Hi, next year's gift range needs a toy camera quadcopter that folds up into a ball. It's for kids from about eight who want to carry it in a coat pocket, fly it in the living room and see the picture on a phone. We sell it in our clear round capsule, which is 95 mm across inside. Open, keep it under 200 mm from guard to guard, and under 80 g with its battery. It should hover for a little over four minutes on a 3.7 V lithium cell, hold its height when the child lets go of the stick, and work at 25 m with our 2.4 GHz handset. A 640 x 480 picture is plenty.

Folding and opening have to work by hand, with nothing loose, and a child should be able to swap the battery without tools. It will be sat on, dropped and flown into furniture. A 5 N push on the edge of a guard, open or folded, must do no harm, and when it flies into a wall the guard should touch before the blades do. It has to pass the EN 71 toy tests. The battery charges off a USB lead.

Plan on 100,000 a year. The factory cost has to stay under 9 euros with battery, without the handset. We are an ordinary toy maker: tool room, injection and blow moulding, presses and wire forming, turning, spraying and pad printing, sewing, a board assembly line and hand assembly. Suppliers nearby do die casting, rubber, extrusion, foam, motors, cells, fasteners and radio modules.

**Design reasoning**

**What the capsule and the loads ask**

Folded size rules everything, because the rotors must go inside the ball. The hardest load with a number to it is the 5 N push on a guard's edge. With the outermost edge, a bumper's, 70.6 mm from the hinge, that is 5 x 70.6 = 0.35 N·m on one small joint. I also allow for a 10 g landing: an arm with motor and propeller weighs about 9.6 g, 38 mm outside its hinge, so it tries to fold with 0.0096 x 98 x 38 = 36 mN·m.

**Arms that are the skin of the ball**

Arms that swing level about upright pins are the usual way. But two 53 mm rotors side by side need 106 mm, more than the capsule has. Over one another, each would need a level of its own, and the ball a separate cover. So each arm is a petal of the sphere, with a guard ring round its rotor. It folds down 105 degrees about one level pin, 24.4 mm from the centre line.

A 95 mm ball would span 178 x 95/85 = 199 mm open, which uses up both limits. I take 85 mm, which opens to 178 over the rings and leaves room for bumpers. Its four rings are 57 mm wide and close side by side with a few tenths of a millimetre between them, so the propeller is 53 mm.

Folded, the blades' planes pass 16.6 mm from the ball's centre. A body as deep as the ball would stand in their way, so it ends 24 mm below its crown, with the battery under it.

The blades run well below the ring and only 0.7 mm inside its tip. With the ring alone they would touch a wall first whenever the aircraft drifts in leaning away by more than about 2.5 degrees. A whole rim at their height would cross its neighbours in the folded ball. So each ring has a bumper at its outer end, moulded with the arm, down to the height of the blades' tips. Its lower edge lies 33.1 mm out from the rotor's axis and reaches 6.3 mm to each side. That leads the 26.5 mm blade by 6.6 mm straight on, and by (33.1 + 6.3)/√2 - 26.5 = 1.4 mm at 45 degrees, where the next arm's bumper takes over. Folded, neighbouring bumpers pass by about half a millimetre. The four weigh about 1.3 g and bring the span to 190 mm.

**Lift and current**

I size the lift for 74 g, the heavier of my mass estimates; the other is 69 g. By blade calculation a propeller gives 22 g at 24,000 rpm for 1.2 mN·m. Hover needs 18.5 g each: 24,000 x √(18.5/22) is 22,000 rpm, at 1.0 mN·m.

Brushless motors would last longer, but they need six transistors each, 24 in all. A brushed coreless motor needs one, and the cost target settles it. I choose an 8.5 x 20 mm can with direct drive, since a 12.8 mm pod has no room for a gear beside it. The motor is rated at 1.0 mN·m, all of which hover uses, with 1.4 at peak, and its own bushes are the bearings. In hover it loses 1.57² x 0.57 = 1.4 W.

Full throttle should lift about 98 g at 3.7 V, or 1.3 times the weight. The cell is 380 mAh at 25 C, so it gives 9.5 A against 8.9 A at the motors' limit. Hover takes 5.2 A: 0.38/5.2 h is 4.4 minutes to empty, or about 4.1 in use.

**Motors that hang upside down**

The motor hangs shaft down under the arm, so thrust pushes the can up against the arm's cap. The leads leave at the top and need a covered channel along the spoke. One moulded holder does both jobs: a cage for the can, and a strip that closes the channel. Windows in the cage bare nearly half of the can to the propeller's air. At an estimated 30 K/W, 1.4 W warms it by 42 K.

**One spring for four hinges**

A ball and coil spring at each hinge would add eight pieces. One cross of 0.45 mm spring steel, with a forked tine against each knuckle, takes one screw. The knuckle has two flats, one for open and one for folded. I estimate a hold of 41 mN·m open, above the 36 of the landing, and 21 folded.

As the arm passes the point between the flats, the tine sees an estimated 37 N. On a 7.8 mm lever over a section modulus of 0.29 mm³, that is about 1,000 MPa. This asks for hard strip and a cycling test.

The spring does not carry thrust. Open, the arm's shoulders lie on solid prongs of the top shell. The lever there is only about 3 mm, so the 5 N push becomes roughly 120 N. Folded, the knuckle's heel lands on a sill in the lower body, and the arm's root on two corbels below it.

**Two shells, parted at the pins**

The shells part at hinge height, so each moulds half of every pin seat without slides. The 1.5 x 16 mm pins are shut in blind, so they cannot work out.

The electronics go with the top shell: flight board, camera, WiFi module and lamps. No wire runs between the shells. The barometer that holds the height sits under open-cell foam, out of the draught. The module's wire aerial ends in a low blister in the left waist, which gives it room beside the wall.

A painted disc closes the top. A horseshoe slot frees a tongue in it, and a cemented button there works a switch on the board after 0.3 mm of play.

**A battery that is also the foot**

Legs would add pieces and stand among the folded blades. Instead the cell's case is the foot, 12 mm deep. Its four flats lean with the folded rotors and leave the blades about 0.3 mm. Two latches are pinched to take it off, and its plug goes straight into a socket on the board. The USB lead charges it off the aircraft.

**Wires through a folding joint**

Each motor's two 0.7 mm leads run under the spoke, through a groove in the knuckle and through the tine's fork to a plug under the board. Their way is longest with the arm open; folding lets the slack sag into the body.

**Moulds and money**

At 100,000 a year, and 400,000 arms, moulding wins for every plastic piece. ABS serves for shells, arms, holders and pack, with most walls near 1 mm. The propellers are PP, which bends in a knock, with edges 0.5 mm thick rather than sharp. All four arms come from one design; only the propellers and motors come in two hands. The spring is stamped and formed. Motors, pins, screws, cell, camera and radio module are bought.

**Putting it together**

Each motor is pressed into its holder, which is screwed under its arm, and the pin slides through the knuckle. The board goes into the upturned top shell. The arms lie with their pins in small forks, and their leads are plugged in. WiFi module and camera follow. The lower body, with the spring already screwed in, closes it all with four screws. Disc, button, propellers and pack come last. In service the pack comes off by hand and a propeller pulls off; the rest is reached by four screws from below.

**Against the brief**

The model that follows doesn't yet have the changes that I ask for under the 5 N push, sitting, the wall and EN 71, nor the stronger motor or better propeller that their weight needs. All of these hold up its release.

- Capsule, 95 mm: met, 85 mm.
- Open span, 200 mm: met, 190 mm over the bumpers.
- Mass, 80 g: not shown yet. I estimate 69 to 74 g without those changes, which leaves them 6 g by the brief, under 5 g by the lift and nothing by the motors' rating, as summed at the end; to be weighed with them.
- Hover of a little over four minutes: 4.1 by calculation at 74 g; to be tested. Between 1 and 2 g more brings it under four, and the changes can easily weigh that. So can the guards: if they take 10% of the lift, 4.1 x 0.9^1.5 = 3.5 minutes are left. If the test bears that out, the pack needs a larger cell, out of the same 5 g.
- Height hold, 25 m range and picture: to be tested.
- 5 N on a guard: to be tested. I estimate that the stops yield at 7 to 9 N open and 6 to 8 N folded, so a hard crash can mark them. The faces of prongs, sill and corbels must be broadened until the arms still sit true after one.
- Sat on or dropped: missed when sat on; drops are to be tested. Folded, the rings close up under load and share it, but a child's full weight is far beyond the 5 N I size for. The cell's case must be sized for that weight, so that the lithium cell isn't crushed; its thicker walls will cost lift. Still to be worked out are where the weight reaches the case once the rings give way, and how its walls can grow beside blades that clear it by about 0.3 mm. Rings and shells can still break: a 30 kg child is 294 N, over 35 times what the folded stops bear, and walls for that would be too heavy to fly. Whether they may break, if the cell stays whole, is a question for the buyer, and open until it is answered.
- Guard first at a wall: met, level or leaning, by 6.6 mm straight on and 1.4 mm at 45 degrees. I estimate that 5 N on a bumper's lower edge bends it in by 4 to 5 mm. So in a hard knock, and at 45 degrees in a mild one, the blades can still follow it to the wall. Bumper and ring tip must be stiffened until a mild knock no longer uses up the 1.4 mm. A chair leg can reach the blades beside a bumper, so the softer blades asked for under EN 71 must stand that too.
- EN 71: missed until the blades are changed, and then to be tested. Fingers can reach the blades from above and below, and this is the point I worry about most. No grille fits under them, because the folded rotors cross one another and clear the pack by only about 0.3 mm. So the blades must be made softer and blunter, until one at full speed doesn't injure a finger. How soft, and how thick at the edge, has to be found by trial, since they must still lift the aircraft.
- Folding by hand, nothing loose: nothing comes off, but smooth folding isn't shown. On about half of the positions where the rotors stop, by my estimate, two folded blades touch and must push each other aside. If trials show that they jam or stay bent, their edges need a slope that turns them past each other.
- Battery without tools: met, by two latches that a pinch of about 4 N frees, as calculated.
- USB charging: to be tested, with a bought lead that isn't designed here. Its 4.2 V charging circuit and its socket for the pack's plug have yet to be specified.
- Cost, 9 euros: not costed, so not shown. Brushed motors, one spring for four hinges, a single arm design and the case used as foot all serve it. Prices of the bought parts, moulding and assembly have to be summed before moulds are ordered.

Lift is the other thin margin. On a low cell with warm motors it falls to about 88 g, or 1.2 times the weight, and the guards may take 5 to 10% of that. At worst 88 x 0.9 = 79 g are left, so at the full 80 g it would sink. The motors have no margin at all: at 79 g, hover takes 1.2 x 19.75/22 = 1.08 mN·m, over their rated 1.0. The added weight therefore needs a stronger motor, or a propeller that lifts more for its torque.

design.py (build123d, millimetres) builds the pieces and their assembly, and ends with product, the parts list, where each made piece names the folder of its shop programs. Its other words: bodies: what moves as one, the first standing still; joins: how the copies of a body hold; joints: a tree, each at 0 in the pose drawn; holds_by: the pair that keeps a setting, or hand, or load; lifted: off the floor for this move; flexible: thin and springy; stops: copies that meet at the end of a range; followers: pushed along until they touch; cables: drawn only; order: each copy with the way it comes from, and how far; show: about six seconds of the product at work; flexes: a piece that bends as the hinge; bends: pressed aside as the other moves; yearly: how many are made in a year; spec: the ratings, loads, sizes and flows of such a product; turn: leaves its place by turning; drives: what moves each axis; tools: tool points with their payload; balances: it walks, flies, swims or balances. Part 1 of 2:

FILE: design.py
import functools
import math

from build123d import *


# The arms lie along x and y. Body pieces have their origin at the ball's centre and their +X toward the nose, midway between
# arms 1 and 2. Arm pieces have theirs at the centre of the arm's own sphere, +X outward and +Z along the motor.
# The battery pack's pieces have theirs at the ball's centre, +X along arm 2.


def sin(degrees):
    return math.sin(math.radians(degrees))


def cos(degrees):
    return math.cos(math.radians(degrees))


def polar(radius, degrees):
    return radius * cos(degrees), radius * sin(degrees)


# Ball and axes
BALL_R = 42.5
SPAN, BUMPER_SPAN = 178, 190  # over the rings, and over their bumpers
HEIGHT = 52
NOSE_TURN = 45
HINGE_CIRCLE = 39.7  # from the ball's centre to each hinge
HINGE_FROM_TOP = 38  # degrees down the body's sphere
HINGE_FROM_POD = 67  # degrees down the arm's sphere
FOLD = HINGE_FROM_TOP + HINGE_FROM_POD
SEAM_Z, HINGE_R = polar(HINGE_CIRCLE, HINGE_FROM_TOP)  # the shells part at the height of the hinges
KNUCKLE_Z, KNUCKLE_X = polar(HINGE_CIRCLE, -HINGE_FROM_POD)
ARM_R, ARM_Z = HINGE_R - KNUCKLE_X, SEAM_Z - KNUCKLE_Z  # centre of an open arm's sphere
CENTRE_Z = HEIGHT - BALL_R - ARM_Z  # ball's centre over the floor
ARM_ANGLES = [90 * k - NOSE_TURN for k in range(4)]
DRAFT = 0.7
WALL = 1.0

# Fasteners
SCREW_D, SCREW_HEAD_D, SCREW_HEAD_H = 1.4, 2.7, 1.15  # pan-head tapping screw
SHORT_SCREW, LONG_SCREW = 4, 5
PILOT_D, CLEAR_D, BOSS_D = 1.1, 1.6, 3.0
PIN_D, PIN_L = 1.5, 16  # ISO 8734, hardened
PIN_SEAT_D, PIN_RUN_D = 1.52, 1.7  # half bores in the two shells; bore of the knuckle
HORN_Y, HORN_W, HORN_H, HORN_T = 6.5, 1.2, 1.4, 1.0  # forks under the prongs hold the pins while the shells close

# Arm: outlines in plan, half of each, from the root to the tip
ARM_WALL = 1.2
LIP_DEPTH, LIP_W = 2.4, 1.0  # stiffening lip round the opening and under the spoke
ROOT_BALL, ROOT_CENTRE = 40.1, (2.7, 0, 1.3)  # the inside lies off centre, so the wall thickens to 3.8 toward the hinge
PETAL = [(-40.6, 7.5), (-37.6, 7.6), (-33.8, 8.2), (-31.3, 8.9), (-28.1, 10.7), (-24.5, 13.6), (-17.3, 20.2), (-12.4, 24.1), (-7.4, 26.8),
         (-2.4, 28.2), (2.6, 28.6), (7.5, 27.9), (12.4, 26.3), (17.3, 23.6), (22.2, 19.0), (25.5, 13.4), (27.4, 6.8), (SPAN / 2 - ARM_R, 0)]
POD_X, POD_R, POD_BLEND = 3.2, 6.4, 116  # the spoke's flank leaves the cap at that angle
OPENING = [(-2.5, 4.5), (-5.3, 3.7), (-9.0, 3.3), (-12.2, 3.5), (-14.9, 4.4), (-16.6, 6.1), (-17.2, 8.6), (-15.9, 12.9), (-13.0, 17.0), (-8.1, 21.1),
           (-3.0, 23.3), (2.3, 24.1), (7.2, 23.8), (12.2, 22.3), (17.2, 19.2), (21.2, 14.6), (24.2, 7.3), (25.1, 0)]
SLOT_X, SLOT_L, SLOT_W, SLOT_Y = -25.3, 7.6, 1.0, (4.1, 6.4)
WINDOW_X, WINDOW_L, WINDOW_W = -1.7, 3.6, 2.8
CHANNEL_W, SPOKE_W, CHANNEL_END = 4.8, 6.6, -33.2
CAP_BORE = 10.7
BUMPER = [(6.3, 16), (9, 22), (9, 36)]  # half its outline, as (y, z): it ends level with the blades' tips, and folded it passes its neighbours by 0.5
BUMPER_CREST = 25  # where its face runs into the skin
ARM_BOSSES = [(-17, 34.1), (-8.5, 36.8)]  # x, and the height of the boss's end
KNUCKLE_W, KNUCKLE_PLAY = 9.4, 0.2
CAM_FLAT, CAM_HEEL, HEEL_R = 2.2, 2.3, 2.45  # from the pin
CAM_NOSE = 0.8  # radius of the point in which the two flats meet, 1 mm above them
WIRE_WAY, WIRE_GROOVE, LOBE_GROOVE = 2.2, 1.3, 1.75  # width of the leads' way round the knuckle; its floor beside and under the pin
PRONG_R = 2.6
ROOT_FACE = [(-3, 2.6), (6, 4.2)]  # underside of the thick root, from the pin

# Motor, holder and propeller
MOTOR_D, MOTOR_L, SHAFT_D, SHAFT_OUT, MOTOR_NOSE_D = 8.5, 20, 1.0, 5, 2.5  # coreless motor 8.5 x 20
MOTOR_X = 0.8  # inboard of the cap's centre, so that the blades stay 0.7 inside the ring's tip
MOTOR_Z = 20.2  # front face of the can
MOTOR_BORE, RIBS_ACROSS, RIB_D, RIB_L, STAVES = 8.7, 8.3, 0.9, 13, 4  # a straight crush rib on each stave of the cage, for the 8.5 mm can
TUBE_D, SHOULDER, SHOULDER_BORE, COLLAR_Z = 10.7, 1.0, 5.5, 38.2
VENT_W, VENT_TOP = 4.2, 35  # windows between the staves bare the can to the propeller's air
COVER_W, COVER_T, COVER_END, WEB_W = 6.2, 1.0, -32, 2
PROP_D = 53
HUB_D, HUB_L, HUB_BORE = 3.4, 4.8, 0.97  # the bore comes off a ground core pin, and the thrust keeps the shaft on its floor
HUB_Z, BLADE_DROP = 19.2, 2.6  # top of the hub; the blades lie that far under it
BLADE_T, BLADE_EDGE = 0.85, 0.5
BLADE = [(1, 2.2, 22), (4, 3.8, 24), (7, 5.5, 26), (11, 7.1, 23), (16, 7.9, 18), (21, 7.4, 15), (24.5, 5.8, 13), (PROP_D / 2, 2.8, 12)]  # radius, chord in plan, and pitch angle
PROP_TURN = (-6, -6, -6, -11)  # from square to the arm

# Top shell and disc
WAIST_R, PRONG_HALF = 23.1, 8.7
NOSE_X, NOSE_R, VISOR_STEP = 8, 18.8, 0.7
BLISTER_Y, BLISTER_R = 10, 14.4  # the low bulge in the left waist
NOTCH_R = 21.4
GUSSET_Y, GUSSET_T, RING_Z, RING_T = 5.95, 2.0, 35, 1.2  # gussets and the ring rib that ties them
DISC_R, DISC_T, DISC_GAP = 14.35, 0.95, 0.15
LEDGE_IN, LEDGE_OUT = 9.8, 15.5
PEG_R, PEG_D, PEG_HOLE, PEG_END = 12.6, 1.6, 1.85, 37.4
HORSESHOE_R, HORSESHOE_W, HORSESHOE_NECK, HORSESHOE_END = 5.2, 0.6, 3.1, 6.5
BUTTON_R = 3.2
BUTTON_SEAT, STEM_D, STEM_HOLE, STEM_BOSS_Z, BUTTON_PLAY = 41.2, 2.0, 2.15, 39.0, 0.3
SHELL_SCREWS = [(x, y) for x in (6, -6) for y in (17, -17)]
BOSS_Z, SPIGOT = 29.4, 1.0

# Lower body. Its underside, and the pack beneath it, lie inside the discs that the four folded propellers sweep.
BAY_Z, BOWL_WALL = 18.4, 1.1  # underside of the floor
FLOOR_Z = BAY_Z + BOWL_WALL
BOWL = [(19.8, BAY_Z), (24.15, 23.3), (24.9, 26), (29.3, 30.2)]  # radius and height, from the floor's edge to the flare under the prongs
BOWL_BLENDS = (2, 5, -4)  # the last is hollow
BELLY_R, BELLY_Z, BELLY_BLEND = 14, 22.8, 4  # under the nose
WELL_D, WELL_FLOOR = 3.5, 1.1
CHEEK_T, CHEEK_R = 1.2, 22.75
CORBEL_Y, CORBEL_T, CORBEL_Z, CORBEL_SLOPE = 3.7, 1.8, 26.6, 30  # two under each sill; the foot of their face, and their underside
LENS_HOLE, LAMP_HOLE = 4.2, 2.4

# Battery pack: the foot is its case. It plugs in from below, and comes off when its two latches are pinched.
PACK_R, PACK_WALL, LID_T, FOOT_RIM, BLADE_ROOM = 20.9, 0.95, 1.05, 0.6, 2.1  # its four flats lie that far from the folded blades' mean plane
CELL_Z = FOOT_RIM + PACK_WALL - CENTRE_Z
PACK_TOP = BAY_Z - 0.02
LID_Z = PACK_TOP - LID_T
CELL_T, CELL_W, CELL_L, CELL_PLAY = 8.5, 20, 31, 0.3
CELL_PAD, CELL_PAD_T = (10, 16), 1.5  # squeezed by a third, it leaves the cell room to swell
LATCH_W, LATCH_T, LATCH_BAY, LATCH_TRAVEL = 6.4, 1.0, 9, 1.0
BARB, BARB_W, BARB_H, GRIP_Z = 0.7, 3, 2, (12.5, 16)  # the finger pads rise to the case's flats between these heights
DOWELS, DOWEL_D, DOWEL_H = [(10.6, 10.6), (-10.6, -10.6)], 2, 2.4
POWER_AT, POWER_PITCH = (-13.6, 8.1), 2.0  # beside the cell
POWER_PLUG, POWER_FLANGE, POWER_FLANGE_T, POWER_FLOAT = (3.3, 4.8), (4.2, 7.4), 1, 0.2
POWER_SOCKET, POWER_SOCKET_L, POWER_DEPTH = (5, 6.5), 11, 4
LEAD_NOTCH, LEAD_Y, LEAD_Z = 1.8, 14, 10.5

# Detent: one cross of spring strip on the lower body's floor, with a forked tine turned up against each knuckle; the cams are greased.
# The legs are the springs: free, they slope down from the seat; sprung, they bow up as drawn, and the tines' tips stay under the top shell.
LEAF_T, LEAF_W, LEAF_BEND_R, LEAF_CORNER = 0.45, 8.6, 1.8, 1
LEAF_Z, LEAF_LEAN, LEAF_FREE = 22.5, 2, -1  # the tines lean in, which keeps the arms on both stops; free, the knees stand that much flatter
LEAF_CRANK_X, LEAF_CRANK, LEAF_CRANK_FREE = 6, 2, 3  # each leg is cranked down at its root; free, that much further
LEAF_BOW_X, LEAF_BOW, LEAF_BOW_R = 13, 8, 80  # the leg's elastic bow with the arm open; free, it is straight
LEAF_TIP_Z, LEAF_TIP, LEAF_LEAD = 33.5, 1.4, 30  # the tips lead the tines past the knuckles as the shells close
LEAF_R = HINGE_R - CAM_FLAT + 0.1  # a tine's outer face, at the height of the pin
FORK_W, FORK_Z = 2.8, 26.5  # wider than the knuckle's groove, so that the leads touch no steel
LEAF_SEAT_D, LEAF_STOP_Y, LEAF_STOP_Z, LEAF_STOP_PLAY = 9, 2.9, 27.5, 0.2  # ribs hold the tines sprung until the knuckles take over

# Camera, video module and lamps: all go with the top shell, so that no wire runs between the shells
CAMERA_W, CAMERA_BASE, CAMERA_L, CAMERA_X, CAMERA_Z = 8, 3.6, 6, 19.2, 26
CAMERA_PAD, CAMERA_PAD_T, CAMERA_PAD_SQUEEZE, CRADLE_T = (3, 5), 2, 0.65, 0.9
WIFI, WIFI_T, WIFI_TAPE, TAPE_T = (20, 22), 0.8, (8, 10), 2
LAMPS_AT, LAMP_Z, LAMP_D, LAMP_L, LAMP_NECK, LAMP_PITCH = [(15, 7), (-15, 5)], 28.6, 3, 5.15, 1.5, 2.54  # where the legs enter the board

# Flight board
BOARD, BOARD_CORNER, BOARD_T, BOARD_Z = (35, 29), 4.7, 0.8, 32.4
BOARD_SCREWS = [(13.5, 0), (-13.5, 0)]
PLUG_PITCH, SOCKET_L, SOCKET_H, PLUG_GRIP = 1.2, 4.5, 1.55, 0.04  # Pico-EZmate 1.2: pressed in square to the board, the leads leave along it
MOTOR_SOCKET_R, WIFI_SOCKET_Y = 15, 11.2
BAROMETER, BAROMETER_H, BAROMETER_FOAM, BAROMETER_FOAM_T = (-10.7, -3.9), 0.95, 4, 2
BAROMETER_FOAM_Z = BOARD_Z + BOARD_T + BAROMETER_H - 0.5  # the sensor's lid presses that far into the foam
SWITCH_W, SWITCH_H, SWITCH_BODY_H, SWITCH_BUTTON_D, SWITCH_SPAN, SWITCH_TRAVEL = 6, 5, 3.5, 3.5, 9, 0.25

UP = (Align.CENTER, Align.CENTER, Align.MIN)
DOWN = (Align.CENTER, Align.CENTER, Align.MAX)


def ball(radius, centre=(0, 0, 0)):
    """A sphere whose seam and poles lie clear of the arms."""
    return Solid.make_sphere(radius).rotate(Axis.X, 90).rotate(Axis.Y, 90).translate(centre)


def drafted(sketch, z0, z1, taper=DRAFT):
    """A prism that has the sketch's size at z0 and narrows toward z1."""
    with BuildPart() as prism:
        for face in sketch.faces():
            flat = face if face.normal_at().Z > 0 else -face
            extrude(flat.translate((0, 0, z0)) if z1 > z0 else -flat.translate((0, 0, z0)), amount=abs(z1 - z0), taper=taper)
    return prism.part


def block(x0, x1, y0, y1, z0, z1, taper=DRAFT):
    """A rib or pocket that narrows from z0 toward z1."""
    with BuildSketch() as plan:
        with Locations(((x0 + x1) / 2, (y0 + y1) / 2)):
            Rectangle(abs(x1 - x0), abs(y1 - y0))
    return drafted(plan.sketch, z0, z1, taper)


def post(at, d, z0, z1, taper=DRAFT):
    """A boss or core pin of diameter d at z1 that thickens toward z0."""
    root = d / 2 + abs(z1 - z0) * sin(taper) / cos(taper)
    plane = Plane((*at, z0), z_dir=(0, 0, z1 - z0))
    return Solid.make_cone(root, d / 2, abs(z1 - z0), plane) if taper else Solid.make_cylinder(d / 2, abs(z1 - z0), plane)


def at_arms(shape):
    """A feature of the body, drawn along +X, at each of the four arms."""
    return [shape.rotate(Axis.Z, angle) for angle in ARM_ANGLES]


def both_sides(shape):
    return [shape, shape.rotate(Axis.Z, 180)]


def pocket(at, size, grow, z0, z1, taper=DRAFT):
    """A block round a rectangle of that size, wider by grow on each side at z0."""
    return block(at[0] - size[0] / 2 - grow, at[0] + size[0] / 2 + grow, at[1] - size[1] / 2 - grow, at[1] + size[1] / 2 + grow, z0, z1, taper)


def across(points, width):
    """A profile in the XZ plane, width thick."""
    with BuildPart() as prism:
        with BuildSketch(Plane.XZ):
            with BuildLine():
                Polyline(*points, close=True)
            make_face()
        extrude(amount=width / 2, both=True)
    return prism.part


def hinge_rod(x, z, d, length):
    return Solid.make_cylinder(d / 2, length, Plane((x, -length / 2, z), z_dir=(0, 1, 0)))


# ---------------------------------------------------------------- arm


def petal_cone():
    """The arm's outline carried to the sphere's centre, so that its edge stands square to the skin and the rings close side by side."""
    middle = Plane((0, 0, 0), x_dir=(cos(15), 0, sin(15)), z_dir=(-sin(15), 0, cos(15)))
    half = [middle.to_local_coords(Vector(x, y, math.sqrt(BALL_R**2 - x * x - y * y))) for x, y in PETAL]
    steps = [0]
    for a, b in zip(half, half[1:]):
        steps.append(steps[-1] + (b - a).length)
    steps += [2 * steps[-1] - s for s in steps[-2::-1]]
    rays = half + [Vector(p.X, -p.Y, p.Z) for p in half[-2::-1]]
    wires = []
    for height in (14, BALL_R + 3):
        points = [middle.from_local_coords(p * (height / p.Z)) for p in rays]
        wires.append(Wire([Edge.make_spline(points, parameters=steps), Edge.make_line(points[-1], points[0])]))
    return Solid.make_loft(wires, ruled=True)


def opening_outline(grow, z):
    """The opening between ring, spoke and cap, wider by grow all round."""
    start = Vector(POD_X, 0) + Vector(*polar(POD_R, POD_BLEND))
    half = [start, *(Vector(*p) for p in OPENING)]
    ways = [Vector(*polar(1, POD_BLEND + 90)), *((b - a).normalized() + (c - b).normalized() for a, b, c in zip(half, half[1:], half[2:])), Vector(0, -1)]
    half = [p + Vector(-w.Y, w.X).normalized() * grow + Vector(0, 0, z) for p, w in zip(half, ways)]
    points = half + [Vector(p.X, -p.Y, z) for p in half[-2::-1]]
    edge = Edge.make_spline(points, [ways[0], Vector(-ways[0].X, ways[0].Y)], scale=False)
    return Wire([edge, Edge.make_three_point_arc(points[-1], (POD_X + POD_R - grow, 0, z), points[0])])


def opening(grow=0.0, taper=DRAFT):
    """Its walls lean out toward the underside."""
    low, level, high = 27, 36, BALL_R + 1
    return Solid.make_loft([opening_outline(grow + (level - z) * sin(taper), z) for z in (low, high)], ruled=True)


def cam_point(flat, radius, normal, side):
    """Where the flat that faces that way ends on a circle about the pin."""
    x, z = polar(radius, normal + side * math.degrees(math.acos(flat / radius)))
    return KNUCKLE_X + x, KNUCKLE_Z + z


def knuckle():
    """Two flats, a fold apart, that meet in the detent's point, and the heel that ends the fold."""
    open_flat, heel, rise = 180.7, -1, 14
    folded_flat = open_flat + FOLD + 4  # a little further, so that the leaf keeps the arm on both stops
    nose = Vector(KNUCKLE_X, KNUCKLE_Z) + Vector(*polar((CAM_FLAT - CAM_NOSE) / cos((folded_flat - open_flat) / 2), (open_flat + folded_flat) / 2))
    lobe = [nose + Vector(*polar(CAM_NOSE, normal)) for normal in (open_flat, folded_flat)]
    corner = cam_point(CAM_FLAT, HEEL_R, folded_flat, 1), cam_point(CAM_HEEL, HEEL_R, heel, -1)
    with BuildPart() as cam:
        with BuildSketch(Plane.XZ):
            with BuildLine():
                flat = PolarLine(lobe[0], rise, open_flat - 90)
                RadiusArc(*lobe, -CAM_NOSE)
                Line(lobe[1], corner[0])
                RadiusArc(*corner, -HEEL_R)
                back = PolarLine(corner[1], rise, heel + 90)
                Line(back @ 1, flat @ 1)
            make_face()
        extrude(amount=KNUCKLE_W, both=True)
        side = KNUCKLE_W / 2 + rise * sin(DRAFT) / 2
        add(block(KNUCKLE_X - 5, KNUCKLE_X + 5, -side, side, KNUCKLE_Z + rise - 2, KNUCKLE_Z - 4), mode=Mode.INTERSECT)
        add(ball(BALL_R), mode=Mode.INTERSECT)
    return cam.part


def arm_relief():
    """What is cored out under the skin, outside the lip and the spoke."""
    with BuildPart() as relief:
        add(ball(BALL_R - ARM_WALL))
        add(opening(LIP_W, -DRAFT), mode=Mode.SUBTRACT)
        add(block(-BALL_R, -8, -SPOKE_W / 2 - 0.1, SPOKE_W / 2 + 0.1, BALL_R, 10, 0.5), mode=Mode.SUBTRACT)
        add(block(-9, 14, -9, 9, BALL_R, 10), mode=Mode.SUBTRACT)
    return relief.part


def arm_hollow():
    """All that lies under the arm: it leaves a wall that thickens toward the root."""
    with BuildPart() as hollow:
        add(ball(BALL_R - LIP_DEPTH))
        add(arm_relief())
        add(ball(ROOT_BALL, ROOT_CENTRE), mode=Mode.INTERSECT)
    return hollow.part


def sill_relief():
    """The thick root stops short of the body's rim, round which it folds."""
    with BuildPart() as relief:
        face = [(KNUCKLE_X + x, KNUCKLE_Z + z) for x, z in ROOT_FACE]
        add(across([(face[0][0], KNUCKLE_Z - 4), *face, (face[1][0], KNUCKLE_Z - 4)], 30))
        add(ball(BALL_R - ARM_WALL), mode=Mode.INTERSECT)
    return relief.part


def bumper():
    """Hangs from the ring's outer end to the height of the blades, so that it meets a wall before they do."""
    face, low = BUMPER_SPAN / 2 - ARM_R, BUMPER[0][1]
    lean = (BUMPER_CREST - low) * sin(DRAFT)
    back = face - lean - WALL
    with BuildPart() as core:
        add(across([(0, low - 1), (back, low - 1), (back - lean, BUMPER_CREST), (back - lean, BALL_R), (0, BALL_R)], 30))
        add(ball(BALL_R - WALL - 0.1), mode=Mode.INTERSECT)
    with BuildPart() as hanger:
        with BuildSketch(Plane.YZ):
            Polygon(*BUMPER, *((-y, z) for y, z in BUMPER[::-1]), align=None)
        extrude(amount=BALL_R, both=True)
        add(across([(24, low - 1), (face - lean, low - 1), (face, BUMPER_CREST), (face, BALL_R), (24, BALL_R)], 30), mode=Mode.INTERSECT)
        add(ball(BALL_R - 0.1), mode=Mode.INTERSECT)
        add(core.part, mode=Mode.SUBTRACT)
    return hanger.part


def cover_bed():
    """The wire cover lies let into the thick root; beside the slots its bed runs out into them."""
    with BuildPart() as bed:
        add(block(COVER_END - 0.3, SLOT_X, -COVER_W / 2 - 0.3, COVER_W / 2 + 0.3, KNUCKLE_Z, BALL_R, 0.5))
        add(block(SLOT_X - SLOT_L / 2 + 0.2, -12, -SLOT_Y[0] - 0.1, SLOT_Y[0] + 0.1, KNUCKLE_Z, BALL_R, 0.5))
        add(ball(BALL_R - LIP_DEPTH), mode=Mode.INTERSECT)
    return bed.part


def wire_channel():
    with BuildPart() as channel:
        add(block(CHANNEL_END, POD_X, -CHANNEL_W / 2 - 0.15, CHANNEL_W / 2 + 0.15, KNUCKLE_Z, BALL_R, 0.5))
        add(block(KNUCKLE_X + WIRE_GROOVE, CHANNEL_END + 2, -WIRE_WAY / 2, WIRE_WAY / 2, KNUCKLE_Z - 4, 30, 0.5))
        add(block(KNUCKLE_X - 4, KNUCKLE_X + 2, -WIRE_WAY / 2, WIRE_WAY / 2, KNUCKLE_Z - 4, KNUCKLE_Z - LOBE_GROOVE, 0.5))
        add(post((POD_X, 0), CAP_BORE, 37, BALL_R, 0))
        add(post((MOTOR_X, 0), MOTOR_BORE + 0.1, 37, BALL_R, 0))
        add(ball(BALL_R - ARM_WALL), mode=Mode.INTERSECT)
        add([post((x, 0), BOSS_D - 0.1, BALL_R, z - 5, 0) for x, z in ARM_BOSSES], mode=Mode.SUBTRACT)
        for side in (1, -1):  # pads that trap the motor's rim
            add(block(MOTOR_X - 0.6, MOTOR_X + 0.6, side * (MOTOR_D / 2 - 1.3), side * CAP_BORE / 2, BALL_R, MOTOR_Z + MOTOR_L + 0.02, 0), mode=Mode.SUBTRACT)
    return channel.part


@functools.cache
def make_arm():
    with BuildPart() as arm:
        add(ball(BALL_R))
        add(petal_cone(), mode=Mode.INTERSECT)
        add(arm_hollow(), mode=Mode.SUBTRACT)
        add(cover_bed(), mode=Mode.SUBTRACT)
        add(sill_relief(), mode=Mode.SUBTRACT)
        add(bumper())
        add(opening(), mode=Mode.SUBTRACT)
        # The shoulders end on the body's own sphere: open, they lie on its prongs and carry the thrust.
        add(ball(BALL_R + 0.02, (-ARM_R, 0, -ARM_Z)), mode=Mode.SUBTRACT)
        add(hinge_rod(KNUCKLE_X, KNUCKLE_Z, 2 * (PRONG_R + KNUCKLE_PLAY), 30), mode=Mode.SUBTRACT)
        add(knuckle())
        add(wire_channel(), mode=Mode.SUBTRACT)
        for x, z in ARM_BOSSES:
            add(post((x, 0), BOSS_D - 0.2, z + 3.6, z))
            add(post((x, 0), PILOT_D - 0.05, z, z + 3.7, 0.6), mode=Mode.SUBTRACT)
        add(hinge_rod(KNUCKLE_X, KNUCKLE_Z, PIN_RUN_D, KNUCKLE_W + 0.4), mode=Mode.SUBTRACT)
        with BuildSketch(mode=Mode.PRIVATE) as slots:
            with Locations(*[(SLOT_X, side * y) for y in SLOT_Y for side in (1, -1)]):
                SlotOverall(SLOT_L + 0.17, SLOT_W + 0.17)
        add(drafted(slots.sketch, 23, 38, 0.5), mode=Mode.SUBTRACT)
        with BuildSketch(Plane.XY.offset(BALL_R - 2)):
            with Locations((WINDOW_X, 0)):
                RectangleRounded(WINDOW_L, WINDOW_W, 0.5)
        extrude(amount=3, mode=Mode.SUBTRACT)
    return arm.part


def wire_cover():
    """The strip that closes the arm's channel from below."""
    with BuildPart() as cover:
        add(ball(BALL_R - LIP_DEPTH - 0.02))
        add(ball(BALL_R - LIP_DEPTH - COVER_T), mode=Mode.SUBTRACT)
        add(block(COVER_END, MOTOR_X, -COVER_W / 2, COVER_W / 2, BALL_R, 18, 0), mode=Mode.INTERSECT)
    return cover.part


def screw_cups():
    with BuildPart() as cup:
        add([post((x, 0), BOSS_D + 2 * COVER_T + 0.1, BALL_R, z - COVER_T, 0.5) for x, z in ARM_BOSSES])
        x, z = ARM_BOSSES[-1]
        add(block(x, MOTOR_X, -WEB_W / 2, WEB_W / 2, BALL_R, z - COVER_T))  # web from the nearer cup to the tube
        add(ball(BALL_R - LIP_DEPTH - COVER_T / 2), mode=Mode.INTERSECT)
    return cup.part


def motor_vents():
    """Open to the bottom, outside the shoulder's ring, so that they need no slides."""
    with BuildPart() as vents:
        with Locations((MOTOR_X, 0, 0)):
            with PolarLocations(0, STAVES, 180 / STAVES):
                add(block(VENT_W / 2 + 1, TUBE_D, -VENT_W / 2 - 0.1, VENT_W / 2 + 0.1, MOTOR_Z - SHOULDER - 1, VENT_TOP))
        add(post((MOTOR_X, 0), MOTOR_BORE - 0.1, 0, BALL_R, 0), mode=Mode.SUBTRACT)
    return vents.part


def motor_tube():
    low = MOTOR_Z - SHOULDER
    rim = TUBE_D / 2 + (COLLAR_Z - low) * sin(DRAFT)
    with BuildPart() as tube:
        with BuildSketch(Plane.XZ.shift_origin((MOTOR_X, 0, 0))):
            with BuildLine():
                Polyline((0, low), (TUBE_D / 2 - 0.4, low), (TUBE_D / 2, low + 0.4), (rim, COLLAR_Z), (rim, BALL_R), (0, BALL_R), close=True)
            make_face()
        revolve(axis=Axis((MOTOR_X, 0, 0), (0, 0, 1)))
        add(ball(BALL_R - LIP_DEPTH - 0.02), mode=Mode.INTERSECT)
    return tube.part


@functools.cache
def make_motor_holder():
    low, top = MOTOR_Z - SHOULDER, MOTOR_Z + MOTOR_L
    mouth = MOTOR_BORE / 2 + MOTOR_L * sin(0.55)
    with BuildPart() as holder:
        add(wire_cover())
        add(screw_cups())
        add(motor_tube())
        with BuildSketch(Plane.XZ.shift_origin((MOTOR_X, 0, 0))):
            with BuildLine():
                Polyline((0, low), (SHOULDER_BORE / 2, low), (SHOULDER_BORE / 2, MOTOR_Z), (MOTOR_BORE / 2, MOTOR_Z), (mouth, top), (0, top), close=True)
            make_face()
        revolve(axis=Axis((MOTOR_X, 0, 0), (0, 0, 1)), mode=Mode.SUBTRACT)
        add(motor_vents(), mode=Mode.SUBTRACT)
        with Locations((MOTOR_X, 0, 0)):
            with PolarLocations(RIBS_ACROSS / 2 + RIB_D / 2, STAVES):  # their points lead the can in
                add(post((0, 0), RIB_D, MOTOR_Z, MOTOR_Z + RIB_L, 0) + Solid.make_cone(RIB_D / 2, 0.04, 1.5, Plane.XY.offset(MOTOR_Z + RIB_L)))
        for x, z in ARM_BOSSES:
            add(post((x, 0), BOSS_D, BALL_R, z), mode=Mode.SUBTRACT)
            add(post((x, 0), CLEAR_D, BALL_R, z - 2, 0), mode=Mode.SUBTRACT)
    return holder.part


def blade_line(chord, pitch):
    """Leading edge, crown and trailing edge of a blade's mean line, as (y, z)."""
    rise = chord / 2 * sin(pitch) / cos(pitch)
    return (chord / 2, rise - BLADE_DROP), (0, 0.05 * chord - BLADE_DROP), (-chord / 2, -rise - BLADE_DROP)


def blade_section(radius, chord, pitch):
    nose, crown, tail = blade_line(chord, pitch)
    faces = [[(radius, y, z + side * t / 2 / cos(pitch)) for (y, z), t in ((nose, BLADE_EDGE), (crown, BLADE_T), (tail, BLADE_EDGE))] for side in (1, -1)]
    return Wire([Edge.make_three_point_arc(*faces[0]), Edge.make_line(faces[0][2], faces[1][2]),
                 Edge.make_three_point_arc(*faces[1][::-1]), Edge.make_line(faces[1][0], faces[0][0])])


@functools.cache
def make_propeller_ccw():
    blade = Solid.make_loft([blade_section(*row) for row in BLADE])
    with BuildPart() as propeller:
        add(post((0, 0), HUB_D - 0.1, -BLADE_DROP, 0, 1))
        add(post((0, 0), HUB_D - 0.1, -BLADE_DROP, -HUB_L, BLADE_DROP / (HUB_L - BLADE_DROP)))
        chamfer(propeller.edges().group_by(Axis.Z)[0], 0.4)
        add([blade, blade.rotate(Axis.Z, 180)])
        Cylinder(HUB_BORE / 2, HUB_Z - MOTOR_Z + SHAFT_OUT, align=DOWN, mode=Mode.SUBTRACT)
        Cone(HUB_BORE / 2, HUB_BORE / 2 + 0.3, 0.3, align=DOWN, mode=Mode.SUBTRACT)
    return propeller.part


@functools.cache
def make_propeller_cw():
    with BuildPart() as propeller:
        add(make_propeller_ccw())
        mirror(about=Plane.XZ, mode=Mode.REPLACE)
    return propeller.part


# ---------------------------------------------------------------- body


def body_plan(inset=0.0):
    """Four hollow waists between four blunt points."""
    tip = Vector(HINGE_R + PRONG_R, PRONG_HALF).rotate(Axis.Z, -NOSE_TURN)
    rise = tip.X - WAIST_R
    waist = (tip.Y**2 + rise**2) / (2 * rise)
    with BuildSketch() as plan:
        side = 2 * (HINGE_R + PRONG_R - inset)
        Rectangle(side, side, rotation=NOSE_TURN)
        with PolarLocations(WAIST_R + waist, 4):
            Circle(waist + inset, mode=Mode.SUBTRACT)
    return plan.sketch


def dome(inset):
    """The top shell's outside, or a surface that far inside it."""
    with BuildPart() as cap:
        add(ball(BALL_R - inset))
        add(drafted(body_plan(inset), SEAM_Z, BALL_R + 1), mode=Mode.INTERSECT)
    with BuildPart() as visor:
        add(post((NOSE_X, 0), 2 * (NOSE_R - inset), SEAM_Z, BALL_R, 0))
        add(post((0, BLISTER_Y), 2 * (BLISTER_R - inset), SEAM_Z, BALL_R, 0))
        add(ball(BALL_R - VISOR_STEP - inset), mode=Mode.INTERSECT)
    return cap.part + visor.part


def spherical_ring(outer, inner, r0, r1):
    """Between two spheres, from r0 to r1 off the centre line."""
    with BuildPart() as ring:
        add(ball(outer))
        add(ball(inner), mode=Mode.SUBTRACT)
        add(post((0, 0), 2 * r1, SEAM_Z, BALL_R + 3, 0), mode=Mode.INTERSECT)
        if r0:
            add(post((0, 0), 2 * r0, SEAM_Z, BALL_R + 3, 0), mode=Mode.SUBTRACT)
    return ring.part


def shell_room():
    """The top shell's hollow: the prongs stay solid."""
    with BuildPart() as room:
        add(dome(WALL))
        for side in (1, -1):
            add(at_arms(block(NOTCH_R + 0.6, 32, side * (KNUCKLE_W / 2 - 0.5), side * 13, SEAM_Z - 1, BALL_R, -DRAFT)), mode=Mode.SUBTRACT)
    return room.part


def hinge_notch():
    gap = KNUCKLE_W / 2 + KNUCKLE_PLAY
    return block(NOTCH_R, 32, -gap, gap, SEAM_Z, BALL_R, -DRAFT)


def prong_rounding():
    with BuildPart() as corner:
        x, z = polar(6, 90 - HINGE_FROM_TOP)
        add(across([(HINGE_R, SEAM_Z), (HINGE_R + 6, SEAM_Z), (HINGE_R + x, SEAM_Z + z)], 24))
        add(hinge_rod(HINGE_R, SEAM_Z, 2 * PRONG_R - 0.1, 30), mode=Mode.SUBTRACT)
    return corner.part


def peg_places():
    return [polar(PEG_R, angle) for angle in ARM_ANGLES]


def under_dome(x, y, inset):
    return math.sqrt((BALL_R - inset) ** 2 - x * x - y * y)


def prong_gusset(side):
    """Ties a prong to the ring rib, clear of the board's corner."""
    foot, knee, top = NOTCH_R - 0.9, BOARD_Z + BOARD_T + 0.3, BALL_R - 2
    with BuildPart() as gusset:
        add(across([(HINGE_R - 1, SEAM_Z), (foot, SEAM_Z), (foot - 0.8, knee), (foot - 4, RING_Z), (LEDGE_IN, RING_Z), (LEDGE_IN, top), (HINGE_R - 1, top)], 4 * GUSSET_Y))
        add(post((0, 0), 2 * LEDGE_OUT - RING_T, BALL_R, SEAM_Z, 0), mode=Mode.SUBTRACT)
        add(block(0, HINGE_R, side * (GUSSET_Y - GUSSET_T / 2), side * (GUSSET_Y + GUSSET_T / 2), top, SEAM_Z, 0.5), mode=Mode.INTERSECT)
    return gusset.part


def camera_cradle(side):
    """A channel that takes one edge of the camera's base from below."""
    x0, x1, y = CAMERA_X - 0.1, CAMERA_X + CAMERA_BASE + 0.1, CAMERA_W / 2 + 0.1
    with BuildPart() as cradle:
        add(block(x0 - CRADLE_T - 0.1, x1 + CRADLE_T + 0.1, side * (y - 1), side * (y + CRADLE_T + 0.1), 37, CAMERA_Z, 0.5))
        add(block(x0, x1, 0, side * y, CAMERA_Z, BALL_R, 0.5), mode=Mode.SUBTRACT)
        add(block(x0 - 0.3, x1 + 0.3, 0, side * (y + 0.3), CAMERA_Z, CAMERA_Z + 0.6, 30), mode=Mode.SUBTRACT)
    return cradle.part


def pin_horns(play=0.0):
    """Under each prong of a hinge, a block for the pin's fork."""
    return [block(HINGE_R - PIN_SEAT_D / 2 - HORN_T - play, HINGE_R + PRONG_R - 0.1 + 2 * play, side * (HORN_Y - play), side * (HORN_Y + HORN_W + play), SEAM_Z, SEAM_Z - HORN_H - play, 2)
            for side in (1, -1)]


def pin_slot():
    half, low = PIN_SEAT_D / 2, SEAM_Z - HORN_H
    side = [(half, SEAM_Z), (half, low + 0.4), (half + 0.25, low)]
    return across([(HINGE_R + x, z) for x, z in side] + [(HINGE_R - x, z) for x, z in side[::-1]], PIN_L + 0.4)


def upper_fittings():
    """The disc's ledge, and the ring rib, bosses and gussets that hang from the dome."""
    with BuildPart() as fittings:
        add(post((0, 0), 2 * LEDGE_OUT, BALL_R, RING_Z, 1))
        add(ball(BALL_R - DISC_T - WALL - 0.05) & post((0, 0), 2 * (LEDGE_OUT - RING_T - 0.1), RING_Z - 1, BALL_R), mode=Mode.SUBTRACT)
        add([post(at, PEG_HOLE + 2 * WALL, BALL_R, PEG_END - 0.3) for at in peg_places()])
        add([post(at, BOSS_D + 0.1, BALL_R, BOARD_Z + BOARD_T) for at in BOARD_SCREWS])
        add([post(at, BOSS_D + 0.1, BALL_R, BOSS_Z) for at in SHELL_SCREWS])
        add(post(BAROMETER, BOSS_D - 0.2, BALL_R, BAROMETER_FOAM_Z + BAROMETER_FOAM_T))  # carries the barometer's foam
        add([camera_cradle(side) for side in (1, -1)])
        add(pocket((CAMERA_X + CAMERA_BASE / 2, 0), (1.3, CAMERA_W + 1), 0, BALL_R, CAMERA_Z + CAMERA_W / 2 + CAMERA_PAD_T - CAMERA_PAD_SQUEEZE))  # carries the camera's pad
        add([rib for side in (1, -1) for rib in at_arms(prong_gusset(side))])
        add(ball(BALL_R - WALL / 2), mode=Mode.INTERSECT)
    return fittings.part


@functools.cache
def make_top_shell():
    seat = BALL_R - DISC_T - 0.02
    with BuildPart() as shell:
        add(dome(0))
        add(shell_room(), mode=Mode.SUBTRACT)
        add(upper_fittings())
        add(spherical_ring(BALL_R + 2, seat, 0, DISC_R + DISC_GAP), mode=Mode.SUBTRACT)
        add(post((0, 0), 2 * LEDGE_IN, SEAM_Z, BALL_R, 0), mode=Mode.SUBTRACT)
        add([post(at, PEG_HOLE, SEAM_Z, BALL_R, 0) for at in peg_places()], mode=Mode.SUBTRACT)
        add([post(at, PILOT_D - 0.05, SEAM_Z, BOARD_Z + SHORT_SCREW + 2, 0.6) for at in BOARD_SCREWS], mode=Mode.SUBTRACT)
        add([post(at, PILOT_D - 0.05, BOSS_Z, BOSS_Z + 6.5, 0.6) for at in SHELL_SCREWS], mode=Mode.SUBTRACT)
        add(at_arms(hinge_notch()), mode=Mode.SUBTRACT)
        add(at_arms(prong_rounding()), mode=Mode.SUBTRACT)
        add([horn for one in pin_horns() for horn in at_arms(one)])
        add(at_arms(hinge_rod(HINGE_R, SEAM_Z, PIN_SEAT_D, PIN_L + 0.4)), mode=Mode.SUBTRACT)
        add(at_arms(pin_slot()), mode=Mode.SUBTRACT)
    return shell.part


def horseshoe(grow):
    """The button's tongue, wider by grow."""
    with BuildSketch() as tongue:
        Circle(HORSESHOE_R + grow)
        Rectangle(2 * (HORSESHOE_NECK + grow), HORSESHOE_END + (grow < 0), align=(Align.CENTER, Align.MIN))
        fillet(tongue.vertices().filter_by_position(Axis.Y, 1, HORSESHOE_END - 1), 1.5 - grow)
    return tongue.sketch


@functools.cache
def make_top_disc():
    with BuildPart() as disc:
        add(spherical_ring(BALL_R, BALL_R - DISC_T, 0, DISC_R))
        add(post((0, 0), 2 * (BUTTON_R + DISC_T), BALL_R - DISC_T + 0.1, BUTTON_SEAT - DISC_T, 3))  # cup and boss for the button
        add(post((0, 0), STEM_HOLE + 2 * DISC_T, BUTTON_SEAT, STEM_BOSS_Z, 1))
        add(post((0, 0), 2 * BUTTON_R + 0.2, BALL_R + 1, BUTTON_SEAT, 1), mode=Mode.SUBTRACT)
        add(post((0, 0), STEM_HOLE, BALL_R, STEM_BOSS_Z, 0), mode=Mode.SUBTRACT)
        for x, y in peg_places():
            add(post((x, y), PEG_D, under_dome(x, y, DISC_T / 2), PEG_END, 0))
        chamfer(disc.edges().group_by(Axis.Z)[0], 0.3)
        with BuildSketch(Plane.XY.offset(BALL_R - 3)):
            add(horseshoe(HORSESHOE_W / 2))
            add(horseshoe(-HORSESHOE_W / 2), mode=Mode.SUBTRACT)
            with Locations((HORSESHOE_NECK, HORSESHOE_END), (-HORSESHOE_NECK, HORSESHOE_END)):
                Circle(HORSESHOE_W / 2)
        extrude(amount=4, mode=Mode.SUBTRACT)
    return disc.part


@functools.cache
def make_button():
    tip = BOARD_Z + BOARD_T + SWITCH_H + BUTTON_PLAY
    with BuildPart() as button:
        with BuildSketch(Plane.XZ):
            with BuildLine():
                Polyline((0, BALL_R), (0, tip), (STEM_D / 2 - 0.3, tip), (STEM_D / 2, tip + 0.3), (STEM_D / 2, BUTTON_SEAT), (BUTTON_R, BUTTON_SEAT), (BUTTON_R - 0.03, BALL_R - 0.3))
                TangentArc((0, BALL_R), (BUTTON_R - 0.03, BALL_R - 0.3), tangent=(1, 0))
            make_face()
        revolve(axis=Axis.Z)
    return button.part


def turned_cup(points, blends, inset, x=0.0):
    """A body of revolution about the upright through x: a flat floor, then these points up to the seam, or a surface that far inside it."""
    line = [Vector(0, BAY_Z), *(Vector(*p) for p in points), Vector(points[-1][0], SEAM_Z + 1)]
    inward = [Vector(a.Y - b.Y, b.X - a.X).normalized() for a, b in zip(line, line[1:])]
    line = [p + (m + n) * (inset / (1 + m.dot(n))) for p, m, n in zip(line, [inward[0], *inward], [*inward, inward[-1]])]
    with BuildPart() as cup:
        with BuildSketch(Plane.XZ.shift_origin((x, 0, 0))) as half:
            Polygon(*line, (0, SEAM_Z + 1), align=None)
            for corner, blend in zip(line[1:], blends):
                fillet(half.vertices().sort_by_distance(corner)[0], abs(blend - inset))
        revolve(axis=Axis((x, 0, 0), (0, 0, 1)))
    return cup.part


@functools.cache
def bowl(inset):
    """The lower body's outside, or a surface that far inside it: a flared bowl, flattened under the waists but for the blister, and the nose's belly."""
    with BuildPart() as outline:
        add(drafted(body_plan(inset), SEAM_Z, BAY_Z - 1))
        add(post((0, BLISTER_Y), 2 * (BLISTER_R - inset) - 0.35, SEAM_Z, BAY_Z - 1))
    with BuildPart() as round_body:
        add(turned_cup(BOWL, BOWL_BLENDS, inset))
        add(outline.part, mode=Mode.INTERSECT)
        add(turned_cup([(BELLY_R, BAY_Z), (NOSE_R - 0.15, BELLY_Z), (NOSE_R, SEAM_Z + 0.5)], (BOWL_BLENDS[0], BELLY_BLEND), inset, NOSE_X))
        split(bisect_by=Plane.XY.offset(SEAM_Z), keep=Keep.BOTTOM)
    return round_body.part


def knuckle_pocket():
    """Room for the knuckle; its floor is the sill on which the folded arm's heel lands."""
    foot, along = Vector(HINGE_R, SEAM_Z) + Vector(*polar(CAM_HEEL + 0.02, -1 - FOLD)), Vector(*polar(1, 89 - FOLD))
    a, b = foot - along * 1.2, foot + along * 6
    with BuildPart() as pocket:
        add(across([(a.X, a.Y), (b.X, b.Y), (b.X, SEAM_Z + 1), (a.X, SEAM_Z + 1)], KNUCKLE_W + 2 * KNUCKLE_PLAY))
        add(block(a.X, b.X, -WIRE_WAY / 2, WIRE_WAY / 2, SEAM_Z, SEAM_Z - 4.2, 0))
    return pocket.part


def sill_corbel(side):
    """Backs the sill from below; the folded arm's root lands on its face as the heel lands on the sill."""
    a, b = (Vector(HINGE_R, SEAM_Z) + Vector(x, z - 0.02).rotate(Axis.Z, -FOLD) for x, z in ROOT_FACE)
    top, foot = (a + (b - a) * ((z - a.Y) / (b.Y - a.Y)) for z in (SEAM_Z, CORBEL_Z))
    root = foot - Vector(*polar(4, CORBEL_SLOPE))
    with BuildPart() as corbel:
        add(across([top, foot, root, (root.X, SEAM_Z)], KNUCKLE_W))
        add(pocket((HINGE_R, side * CORBEL_Y), (12, CORBEL_T), 0, SEAM_Z, FLOOR_Z), mode=Mode.INTERSECT)
    return corbel.part


def lens_bore(length):
    """A cone that widens from inside the nose's wall outward."""
    return Solid.make_cone(LENS_HOLE / 2 - 0.2, LENS_HOLE / 2 - 0.2 + length / 3, length, Plane((NOSE_X + NOSE_R - 1.7, 0, CAMERA_Z), z_dir=(1, 0, 0)))


def lamp_bore(x, y, length):
    """The window before a lamp."""
    ahead = math.copysign(1, x)
    return Solid.make_cone(LAMP_HOLE / 2, LAMP_HOLE / 2 + length / 20, length, Plane((x + ahead * (LAMP_NECK + LAMP_L), y, LAMP_Z), z_dir=(ahead, 0, 0)))


def leaf_line():
    """Middle, crank, bow, knee, and both ends of the tip, on the middle face of one leg of the leaf."""
    crank = Vector(LEAF_CRANK_X, LEAF_Z + LEAF_T / 2)
    bow = crank + Vector(*polar((LEAF_BOW_X - LEAF_CRANK_X) / cos(LEAF_CRANK), -LEAF_CRANK))
    neck = Vector(LEAF_R - LEAF_T / 2 + (SEAM_Z - LEAF_TIP_Z) * sin(LEAF_LEAN), LEAF_TIP_Z)
    slope = LEAF_BOW - LEAF_CRANK
    knee = bow + Vector(*polar((neck - bow).dot(Vector(*polar(1, LEAF_LEAN))) / cos(slope - LEAF_LEAN), slope))
    return Vector(0, crank.Y), crank, bow, knee, neck, neck + Vector(*polar(LEAF_TIP, 90 + LEAF_LEAN + LEAF_LEAD))


def leaf_stop(side):
    face = LEAF_R + (SEAM_Z - LEAF_STOP_Z) * sin(LEAF_LEAN) + LEAF_STOP_PLAY
    with BuildPart() as rib:
        add(across([(face - 0.06, FLOOR_Z), (face, LEAF_STOP_Z - 0.7), (face + 0.4, LEAF_STOP_Z), (30, LEAF_STOP_Z), (30, FLOOR_Z)], LEAF_W))
        add(pocket((face, side * LEAF_STOP_Y), (12, BOWL_WALL), 0, FLOOR_Z, SEAM_Z, 0.5), mode=Mode.INTERSECT)
    return rib.part


def in_bay(shape):
    """A feature of the lower body."""
    return shape.rotate(Axis.Z, ARM_ANGLES[1])


def socket_seat():
    """The battery socket's mouth stands in this collar, which takes the pull when the pack comes off."""
    mouth = BOARD_Z - POWER_SOCKET_L - 0.02
    with BuildPart() as seat:
        add(pocket(POWER_AT, POWER_SOCKET, 1.1, BAY_Z, mouth + 0.8))
        add(pocket(POWER_AT, POWER_SOCKET, 0.3, mouth + 0.8, mouth, 14), mode=Mode.SUBTRACT)
    return seat.part


def lower_fittings():
    """Bosses, ribs and seats that stand in the lower body."""
    gap = KNUCKLE_W / 2 + KNUCKLE_PLAY
    with BuildPart() as fittings:
        add(post((0, 0), LEAF_SEAT_D, BAY_Z, LEAF_Z))
        add(post((0, 0), LEAF_SEAT_D - 2 * WALL - 0.1, LEAF_Z, FLOOR_Z - 0.1), mode=Mode.SUBTRACT)
        add(post((0, 0), BOSS_D + 0.4, BAY_Z, LEAF_Z))
        with PolarLocations((LEAF_W / 2 + LEAF_CORNER) / sin(45), 4):  # pegs in the leaf's corners clock it
            add(post((0, 0), 2 * LEAF_CORNER - 0.25, BAY_Z, LEAF_Z + 2, 1))
        add([post(at, WELL_D + 2 * BOWL_WALL, BAY_Z, BOSS_Z + SPIGOT, 0.5) for at in SHELL_SCREWS])
        add([block(x - 0.6, x + 0.6, y + math.copysign(WELL_D / 2, y), math.copysign(WAIST_R + 4, y), BAY_Z, BOSS_Z, 0.5) for x, y in SHELL_SCREWS])  # ribs tie the wells to the wall
        add(in_bay(socket_seat()))
        for side in (1, -1):
            add(at_arms(block(CHEEK_R - 0.1, 30, side * gap, side * (gap + CHEEK_T + 0.2), BAY_Z, SEAM_Z, 0.5)))
            add(at_arms(leaf_stop(side)))
            add(block(CAMERA_X, CAMERA_X + CAMERA_BASE + 3, side * 2, side * 3.2, BAY_Z, CAMERA_Z - CAMERA_W / 2 - 0.02))  # the camera stands on these
        add(bowl(WALL / 2), mode=Mode.INTERSECT)
    return fittings.part


def latch_face(z):
    """The outer face of a latch's finger."""
    return pack_side(CELL_Z) + (z - CELL_Z) * sin(DRAFT)


def bay_holes():
    """Through the floor: for the pack's latches, its dowels and its plug, the last two with a lead-in."""
    edge = latch_face(FLOOR_Z) + 0.1
    holes = both_sides(block(edge - LATCH_T - LATCH_TRAVEL - 0.1, edge, -LATCH_W / 2 - 0.3, LATCH_W / 2 + 0.3, BAY_Z, FLOOR_Z, 0))
    for at in DOWELS:
        holes += [post(at, DOWEL_D + 0.2, BAY_Z, FLOOR_Z, 0), post(at, DOWEL_D + 0.2, BAY_Z, BAY_Z + 0.3, 45)]
    holes += [pocket(POWER_AT, POWER_PLUG, 0.25, BAY_Z, BOARD_Z - POWER_SOCKET_L, 0), pocket(POWER_AT, POWER_PLUG, 0.75, BAY_Z, BAY_Z + 0.6, 45)]
    return [in_bay(hole) for hole in holes]


@functools.cache
def make_lower_body(windows=True):
    with BuildPart() as body:
        add(bowl(0))
        add([corbel for side in (1, -1) for corbel in at_arms(sill_corbel(side))])
        add(bowl(BOWL_WALL), mode=Mode.SUBTRACT)
        add(lower_fittings())
        for at in SHELL_SCREWS:
            add(post(at, WELL_D, BAY_Z, BOSS_Z - WELL_FLOOR, 0.5), mode=Mode.SUBTRACT)
            add(post(at, CLEAR_D, BAY_Z, BOSS_Z, 0), mode=Mode.SUBTRACT)
            add(post(at, BOSS_D + 0.2, SEAM_Z, BOSS_Z, 6), mode=Mode.SUBTRACT)
        add(post((0, 0), PILOT_D - 0.05, LEAF_Z, BAY_Z, 0.6), mode=Mode.SUBTRACT)
        for hole in bay_holes():
            add(hole, mode=Mode.SUBTRACT)
        add(at_arms(knuckle_pocket()), mode=Mode.SUBTRACT)
        add([notch for one in pin_horns(0.1) for notch in at_arms(one)], mode=Mode.SUBTRACT)
        add(at_arms(hinge_rod(HINGE_R, SEAM_Z, PIN_SEAT_D, PIN_L + 0.4)), mode=Mode.SUBTRACT)
        if windows:  # the mould's slides form these
            add(lens_bore(4), mode=Mode.SUBTRACT)
            add([lamp_bore(x, y, 5) for x, y in LAMPS_AT], mode=Mode.SUBTRACT)
    return body.part


def leaf_leg():
    """A quarter of the leaf; the motor's leads pass between its tines."""
    with BuildPart() as leg:
        with BuildSketch(Plane.XZ):
            with BuildLine() as middle:
                FilletPolyline(*leaf_line(), radius=[inside + LEAF_T / 2 for inside in (LEAF_BEND_R, LEAF_BOW_R, LEAF_BEND_R, LEAF_BEND_R)])
            trace(middle.line, LEAF_T)
        extrude(amount=LEAF_W / 2, both=True)
        with BuildSketch(Plane.YZ):
            with Locations((0, FORK_Z)):
                RectangleRounded(FORK_W, BALL_R, 1, align=(Align.CENTER, Align.MIN))
        extrude(amount=HINGE_R, mode=Mode.SUBTRACT)
        fillet(leg.edges().filter_by(GeomType.LINE).filter_by(lambda e: abs(e.length - LEAF_T) < 0.01 and e.center().Z > LEAF_TIP_Z + 1), 0.8)
    return leg.part


@functools.cache
def make_detent_leaf():
    with BuildPart() as leaf:
        add(at_arms(leaf_leg()))
        fillet(leaf.edges().filter_by(Axis.Z).filter_by(lambda e: math.hypot(e.center().X, e.center().Y) < LEAF_W), LEAF_CORNER)
        add(post((0, 0), CLEAR_D, LEAF_Z, SEAM_Z, 0), mode=Mode.SUBTRACT)
    return leaf.part


# ---------------------------------------------------------------- battery pack


def pack_side(z, inset=0.0):
    """From the centre line to the pack's flats at that height; they run parallel to the folded propellers."""
    return (HUB_Z - BLADE_DROP - BLADE_ROOM - inset - z * cos(FOLD)) / sin(FOLD)

def pack_shape(inset):
    """The case's outside, or a surface that far inside it."""
    side, low = pack_side(PACK_TOP, inset), CELL_Z - PACK_WALL + inset
    with BuildPart() as shape:
        add(post((0, 0), 2 * (PACK_R - inset), PACK_TOP, low))
        add(block(-side, side, -side, side, PACK_TOP, low, FOLD - 90), mode=Mode.INTERSECT)
    return shape.part


def pack_plan(z, inset):
    with BuildSketch() as plan:
        Circle(PACK_R - inset)
        Rectangle(2 * pack_side(z, inset), 2 * pack_side(z, inset), mode=Mode.INTERSECT)
    return plan.sketch


def pack_fittings():
    """The walls round the cell and beside the latches, on which the lid lies, and the plug's seat."""
    wall, rib, low, (x, y) = CELL_W / 2 + CELL_PLAY, PACK_WALL + 0.15, CELL_Z - PACK_WALL, POWER_AT
    seat = y + POWER_FLANGE[1] / 2
    with BuildPart() as fittings:
        add(both_sides(block(wall, wall + rib, -PACK_R, PACK_R, low, LID_Z, 0.5)))
        for side in (1, -1):
            add(both_sides(block(wall + 0.5, PACK_R, side * (LATCH_BAY / 2 - 0.3), side * (LATCH_BAY / 2 + rib - 0.05), low, LID_Z, 0.5)))
            add(both_sides(block(side * CELL_W / 4, side * (CELL_W / 4 + rib), CELL_L / 2 + CELL_PLAY, PACK_R, low, CELL_Z + CELL_T - 1, 0.5)))
        add(block(-wall - 0.5, -PACK_R, seat - rib, seat, low, LID_Z, 0.5))
        add(pocket(POWER_AT, POWER_FLANGE, POWER_FLOAT, PACK_TOP, LID_Z - POWER_FLANGE_T - 0.05, 0), mode=Mode.SUBTRACT)
        for at in ((-wall - rib / 2, LEAD_Y), (x, seat - rib / 2)):  # ways for the cell's leads
            add(pocket(at, (LEAD_NOTCH, LEAD_NOTCH), 0, PACK_TOP, LEAD_Z), mode=Mode.SUBTRACT)
        add(pack_shape(PACK_WALL / 2), mode=Mode.INTERSECT)
    return fittings.part


def latch_part(profile, width):
    """A profile of that width, with its draft."""
    with BuildPart() as part:
        add(across(profile, 2 * width))
        add(block(0, 2 * PACK_R, -width / 2, width / 2, CELL_Z - 1, FLOOR_Z + BARB_H + 1, 0.5), mode=Mode.INTERSECT)
    return part.part


def latch_bay():
    """The gap in the case's wall in which a latch stands free."""
    return block(CELL_W / 2 + 3, PACK_R + 2, -LATCH_BAY / 2, LATCH_BAY / 2, PACK_TOP, CELL_Z, 0.5)


def latch_groove():
    """Between the finger pads, the way by which the mould reaches the barb."""
    catch = FLOOR_Z + 0.05
    return latch_part([(latch_face(CELL_Z), CELL_Z), (PACK_R, CELL_Z), (PACK_R, catch), (latch_face(catch), catch)], BARB_W)


def latch():
    """A finger with two pads and a square catch, 0.7 deep behind a 30 degree lead-in. 4 N on the pads frees it, at 25 MPa."""
    catch, top, pad = FLOOR_Z + 0.05, FLOOR_Z + BARB_H, PACK_TOP - 0.3
    back = [(latch_face(top) - LATCH_T + 0.05, top), (latch_face(CELL_Z) - LATCH_T - 0.1, CELL_Z)]
    with BuildPart() as finger:
        add(latch_part([(latch_face(CELL_Z), CELL_Z), (latch_face(GRIP_Z[0]), GRIP_Z[0]), (pack_side(GRIP_Z[1]), GRIP_Z[1]), (pack_side(pad), pad), (latch_face(pad) + 0.06, pad),
                        (latch_face(catch) - 0.05, catch + 0.5), (latch_face(top) - 0.25, top), *back], LATCH_W))
        add(latch_groove(), mode=Mode.SUBTRACT)
        add(latch_part([(latch_face(catch) - 0.5, catch), (latch_face(catch) + BARB, catch), (latch_face(catch) + BARB, catch + 0.35), (latch_face(top) - 0.25, top),
                        (latch_face(top) - 0.5, top)], BARB_W))
    return finger.part


@functools.cache
def make_foot():
    floor = CELL_Z - PACK_WALL
    with BuildPart() as foot:
        add(pack_shape(0))
        add(pack_shape(PACK_WALL), mode=Mode.SUBTRACT)
        with BuildSketch(Plane.XY.offset(floor)):  # the rim that it lands on
            add(pack_plan(floor, 0.2))
            add(pack_plan(floor, 0.2 + BOWL_WALL), mode=Mode.SUBTRACT)
        extrude(amount=-FOOT_RIM)
        add(pack_fittings())
        add(both_sides(latch_bay()), mode=Mode.SUBTRACT)
        add(both_sides(latch()))
    return foot.part


@functools.cache
def make_cell_lid():
    with BuildPart() as lid:
        with BuildSketch(Plane.XY.offset(LID_Z)):
            add(pack_plan(LID_Z, PACK_WALL + 0.05))
            with GridLocations(2 * PACK_R, 1, 2, 1):
                Rectangle(2 * (PACK_R - latch_face(LID_Z) + LATCH_T + LATCH_TRAVEL + 0.1), LATCH_W + 0.8, mode=Mode.SUBTRACT)
            with Locations(POWER_AT):
                Rectangle(*(size + 2 * POWER_FLOAT for size in POWER_PLUG), mode=Mode.SUBTRACT)
        extrude(amount=LID_T)
        add([post(at, DOWEL_D - 0.05, PACK_TOP, PACK_TOP + DOWEL_H, 0.5) for at in DOWELS])
        chamfer(lid.edges().group_by(Axis.Z)[-1], 0.4)
    return lid.part


# ---------------------------------------------------------------- pads and board


def foam(length, width, thickness):
    with BuildPart() as pad:
        with BuildSketch():
            RectangleRounded(length, width, 0.5)
        extrude(amount=thickness)
    return pad.part


def make_cell_pad():
    return foam(*CELL_PAD, CELL_PAD_T)


def make_camera_pad():
    return foam(*CAMERA_PAD, CAMERA_PAD_T)


def make_module_tape():
    return foam(*WIFI_TAPE, TAPE_T)


def make_barometer_foam():
    return foam(BAROMETER_FOAM, BAROMETER_FOAM, BAROMETER_FOAM_T)


def board_outline():
    x, y, c = BOARD[0] / 2, BOARD[1] / 2, BOARD_CORNER
    return [(x, y - c), (x - c, y), (c - x, y), (-x, y - c), (-x, c - y), (c - x, -y), (x - c, -y), (x, c - y)]


def make_flight_board():
    with BuildPart() as board:
        with BuildSketch():
            Polygon(*board_outline(), align=None)
            with Locations(*BOARD_SCREWS):
                Circle(CLEAR_D / 2, mode=Mode.SUBTRACT)
        extrude(amount=BOARD_T)
    return board.part


# ---------------------------------------------------------------- bought


def make_motor_can():
    with BuildPart() as can:
        Cylinder(MOTOR_D / 2, MOTOR_L, align=DOWN)
        fillet(can.edges().group_by(Axis.Z)[-1], 0.4)
        Cylinder(MOTOR_NOSE_D / 2, 0.5, align=UP)
        with Locations((0, 0, -MOTOR_L)):
            Cylinder(MOTOR_D / 2 - 0.5, 0.8, mode=Mode.SUBTRACT)  # the brush cap lies inside the rolled rim
            with Locations((-2.2, 0, 0.4)):
                Box(1.6, 2.2, 1.3, align=DOWN)  # its terminals, in a dab of resin
        with Locations((0, 0, 0.5)):
            Cylinder(SHAFT_D / 2 + 0.03, MOTOR_L - 1.5, align=DOWN, mode=Mode.SUBTRACT)
    return can.part
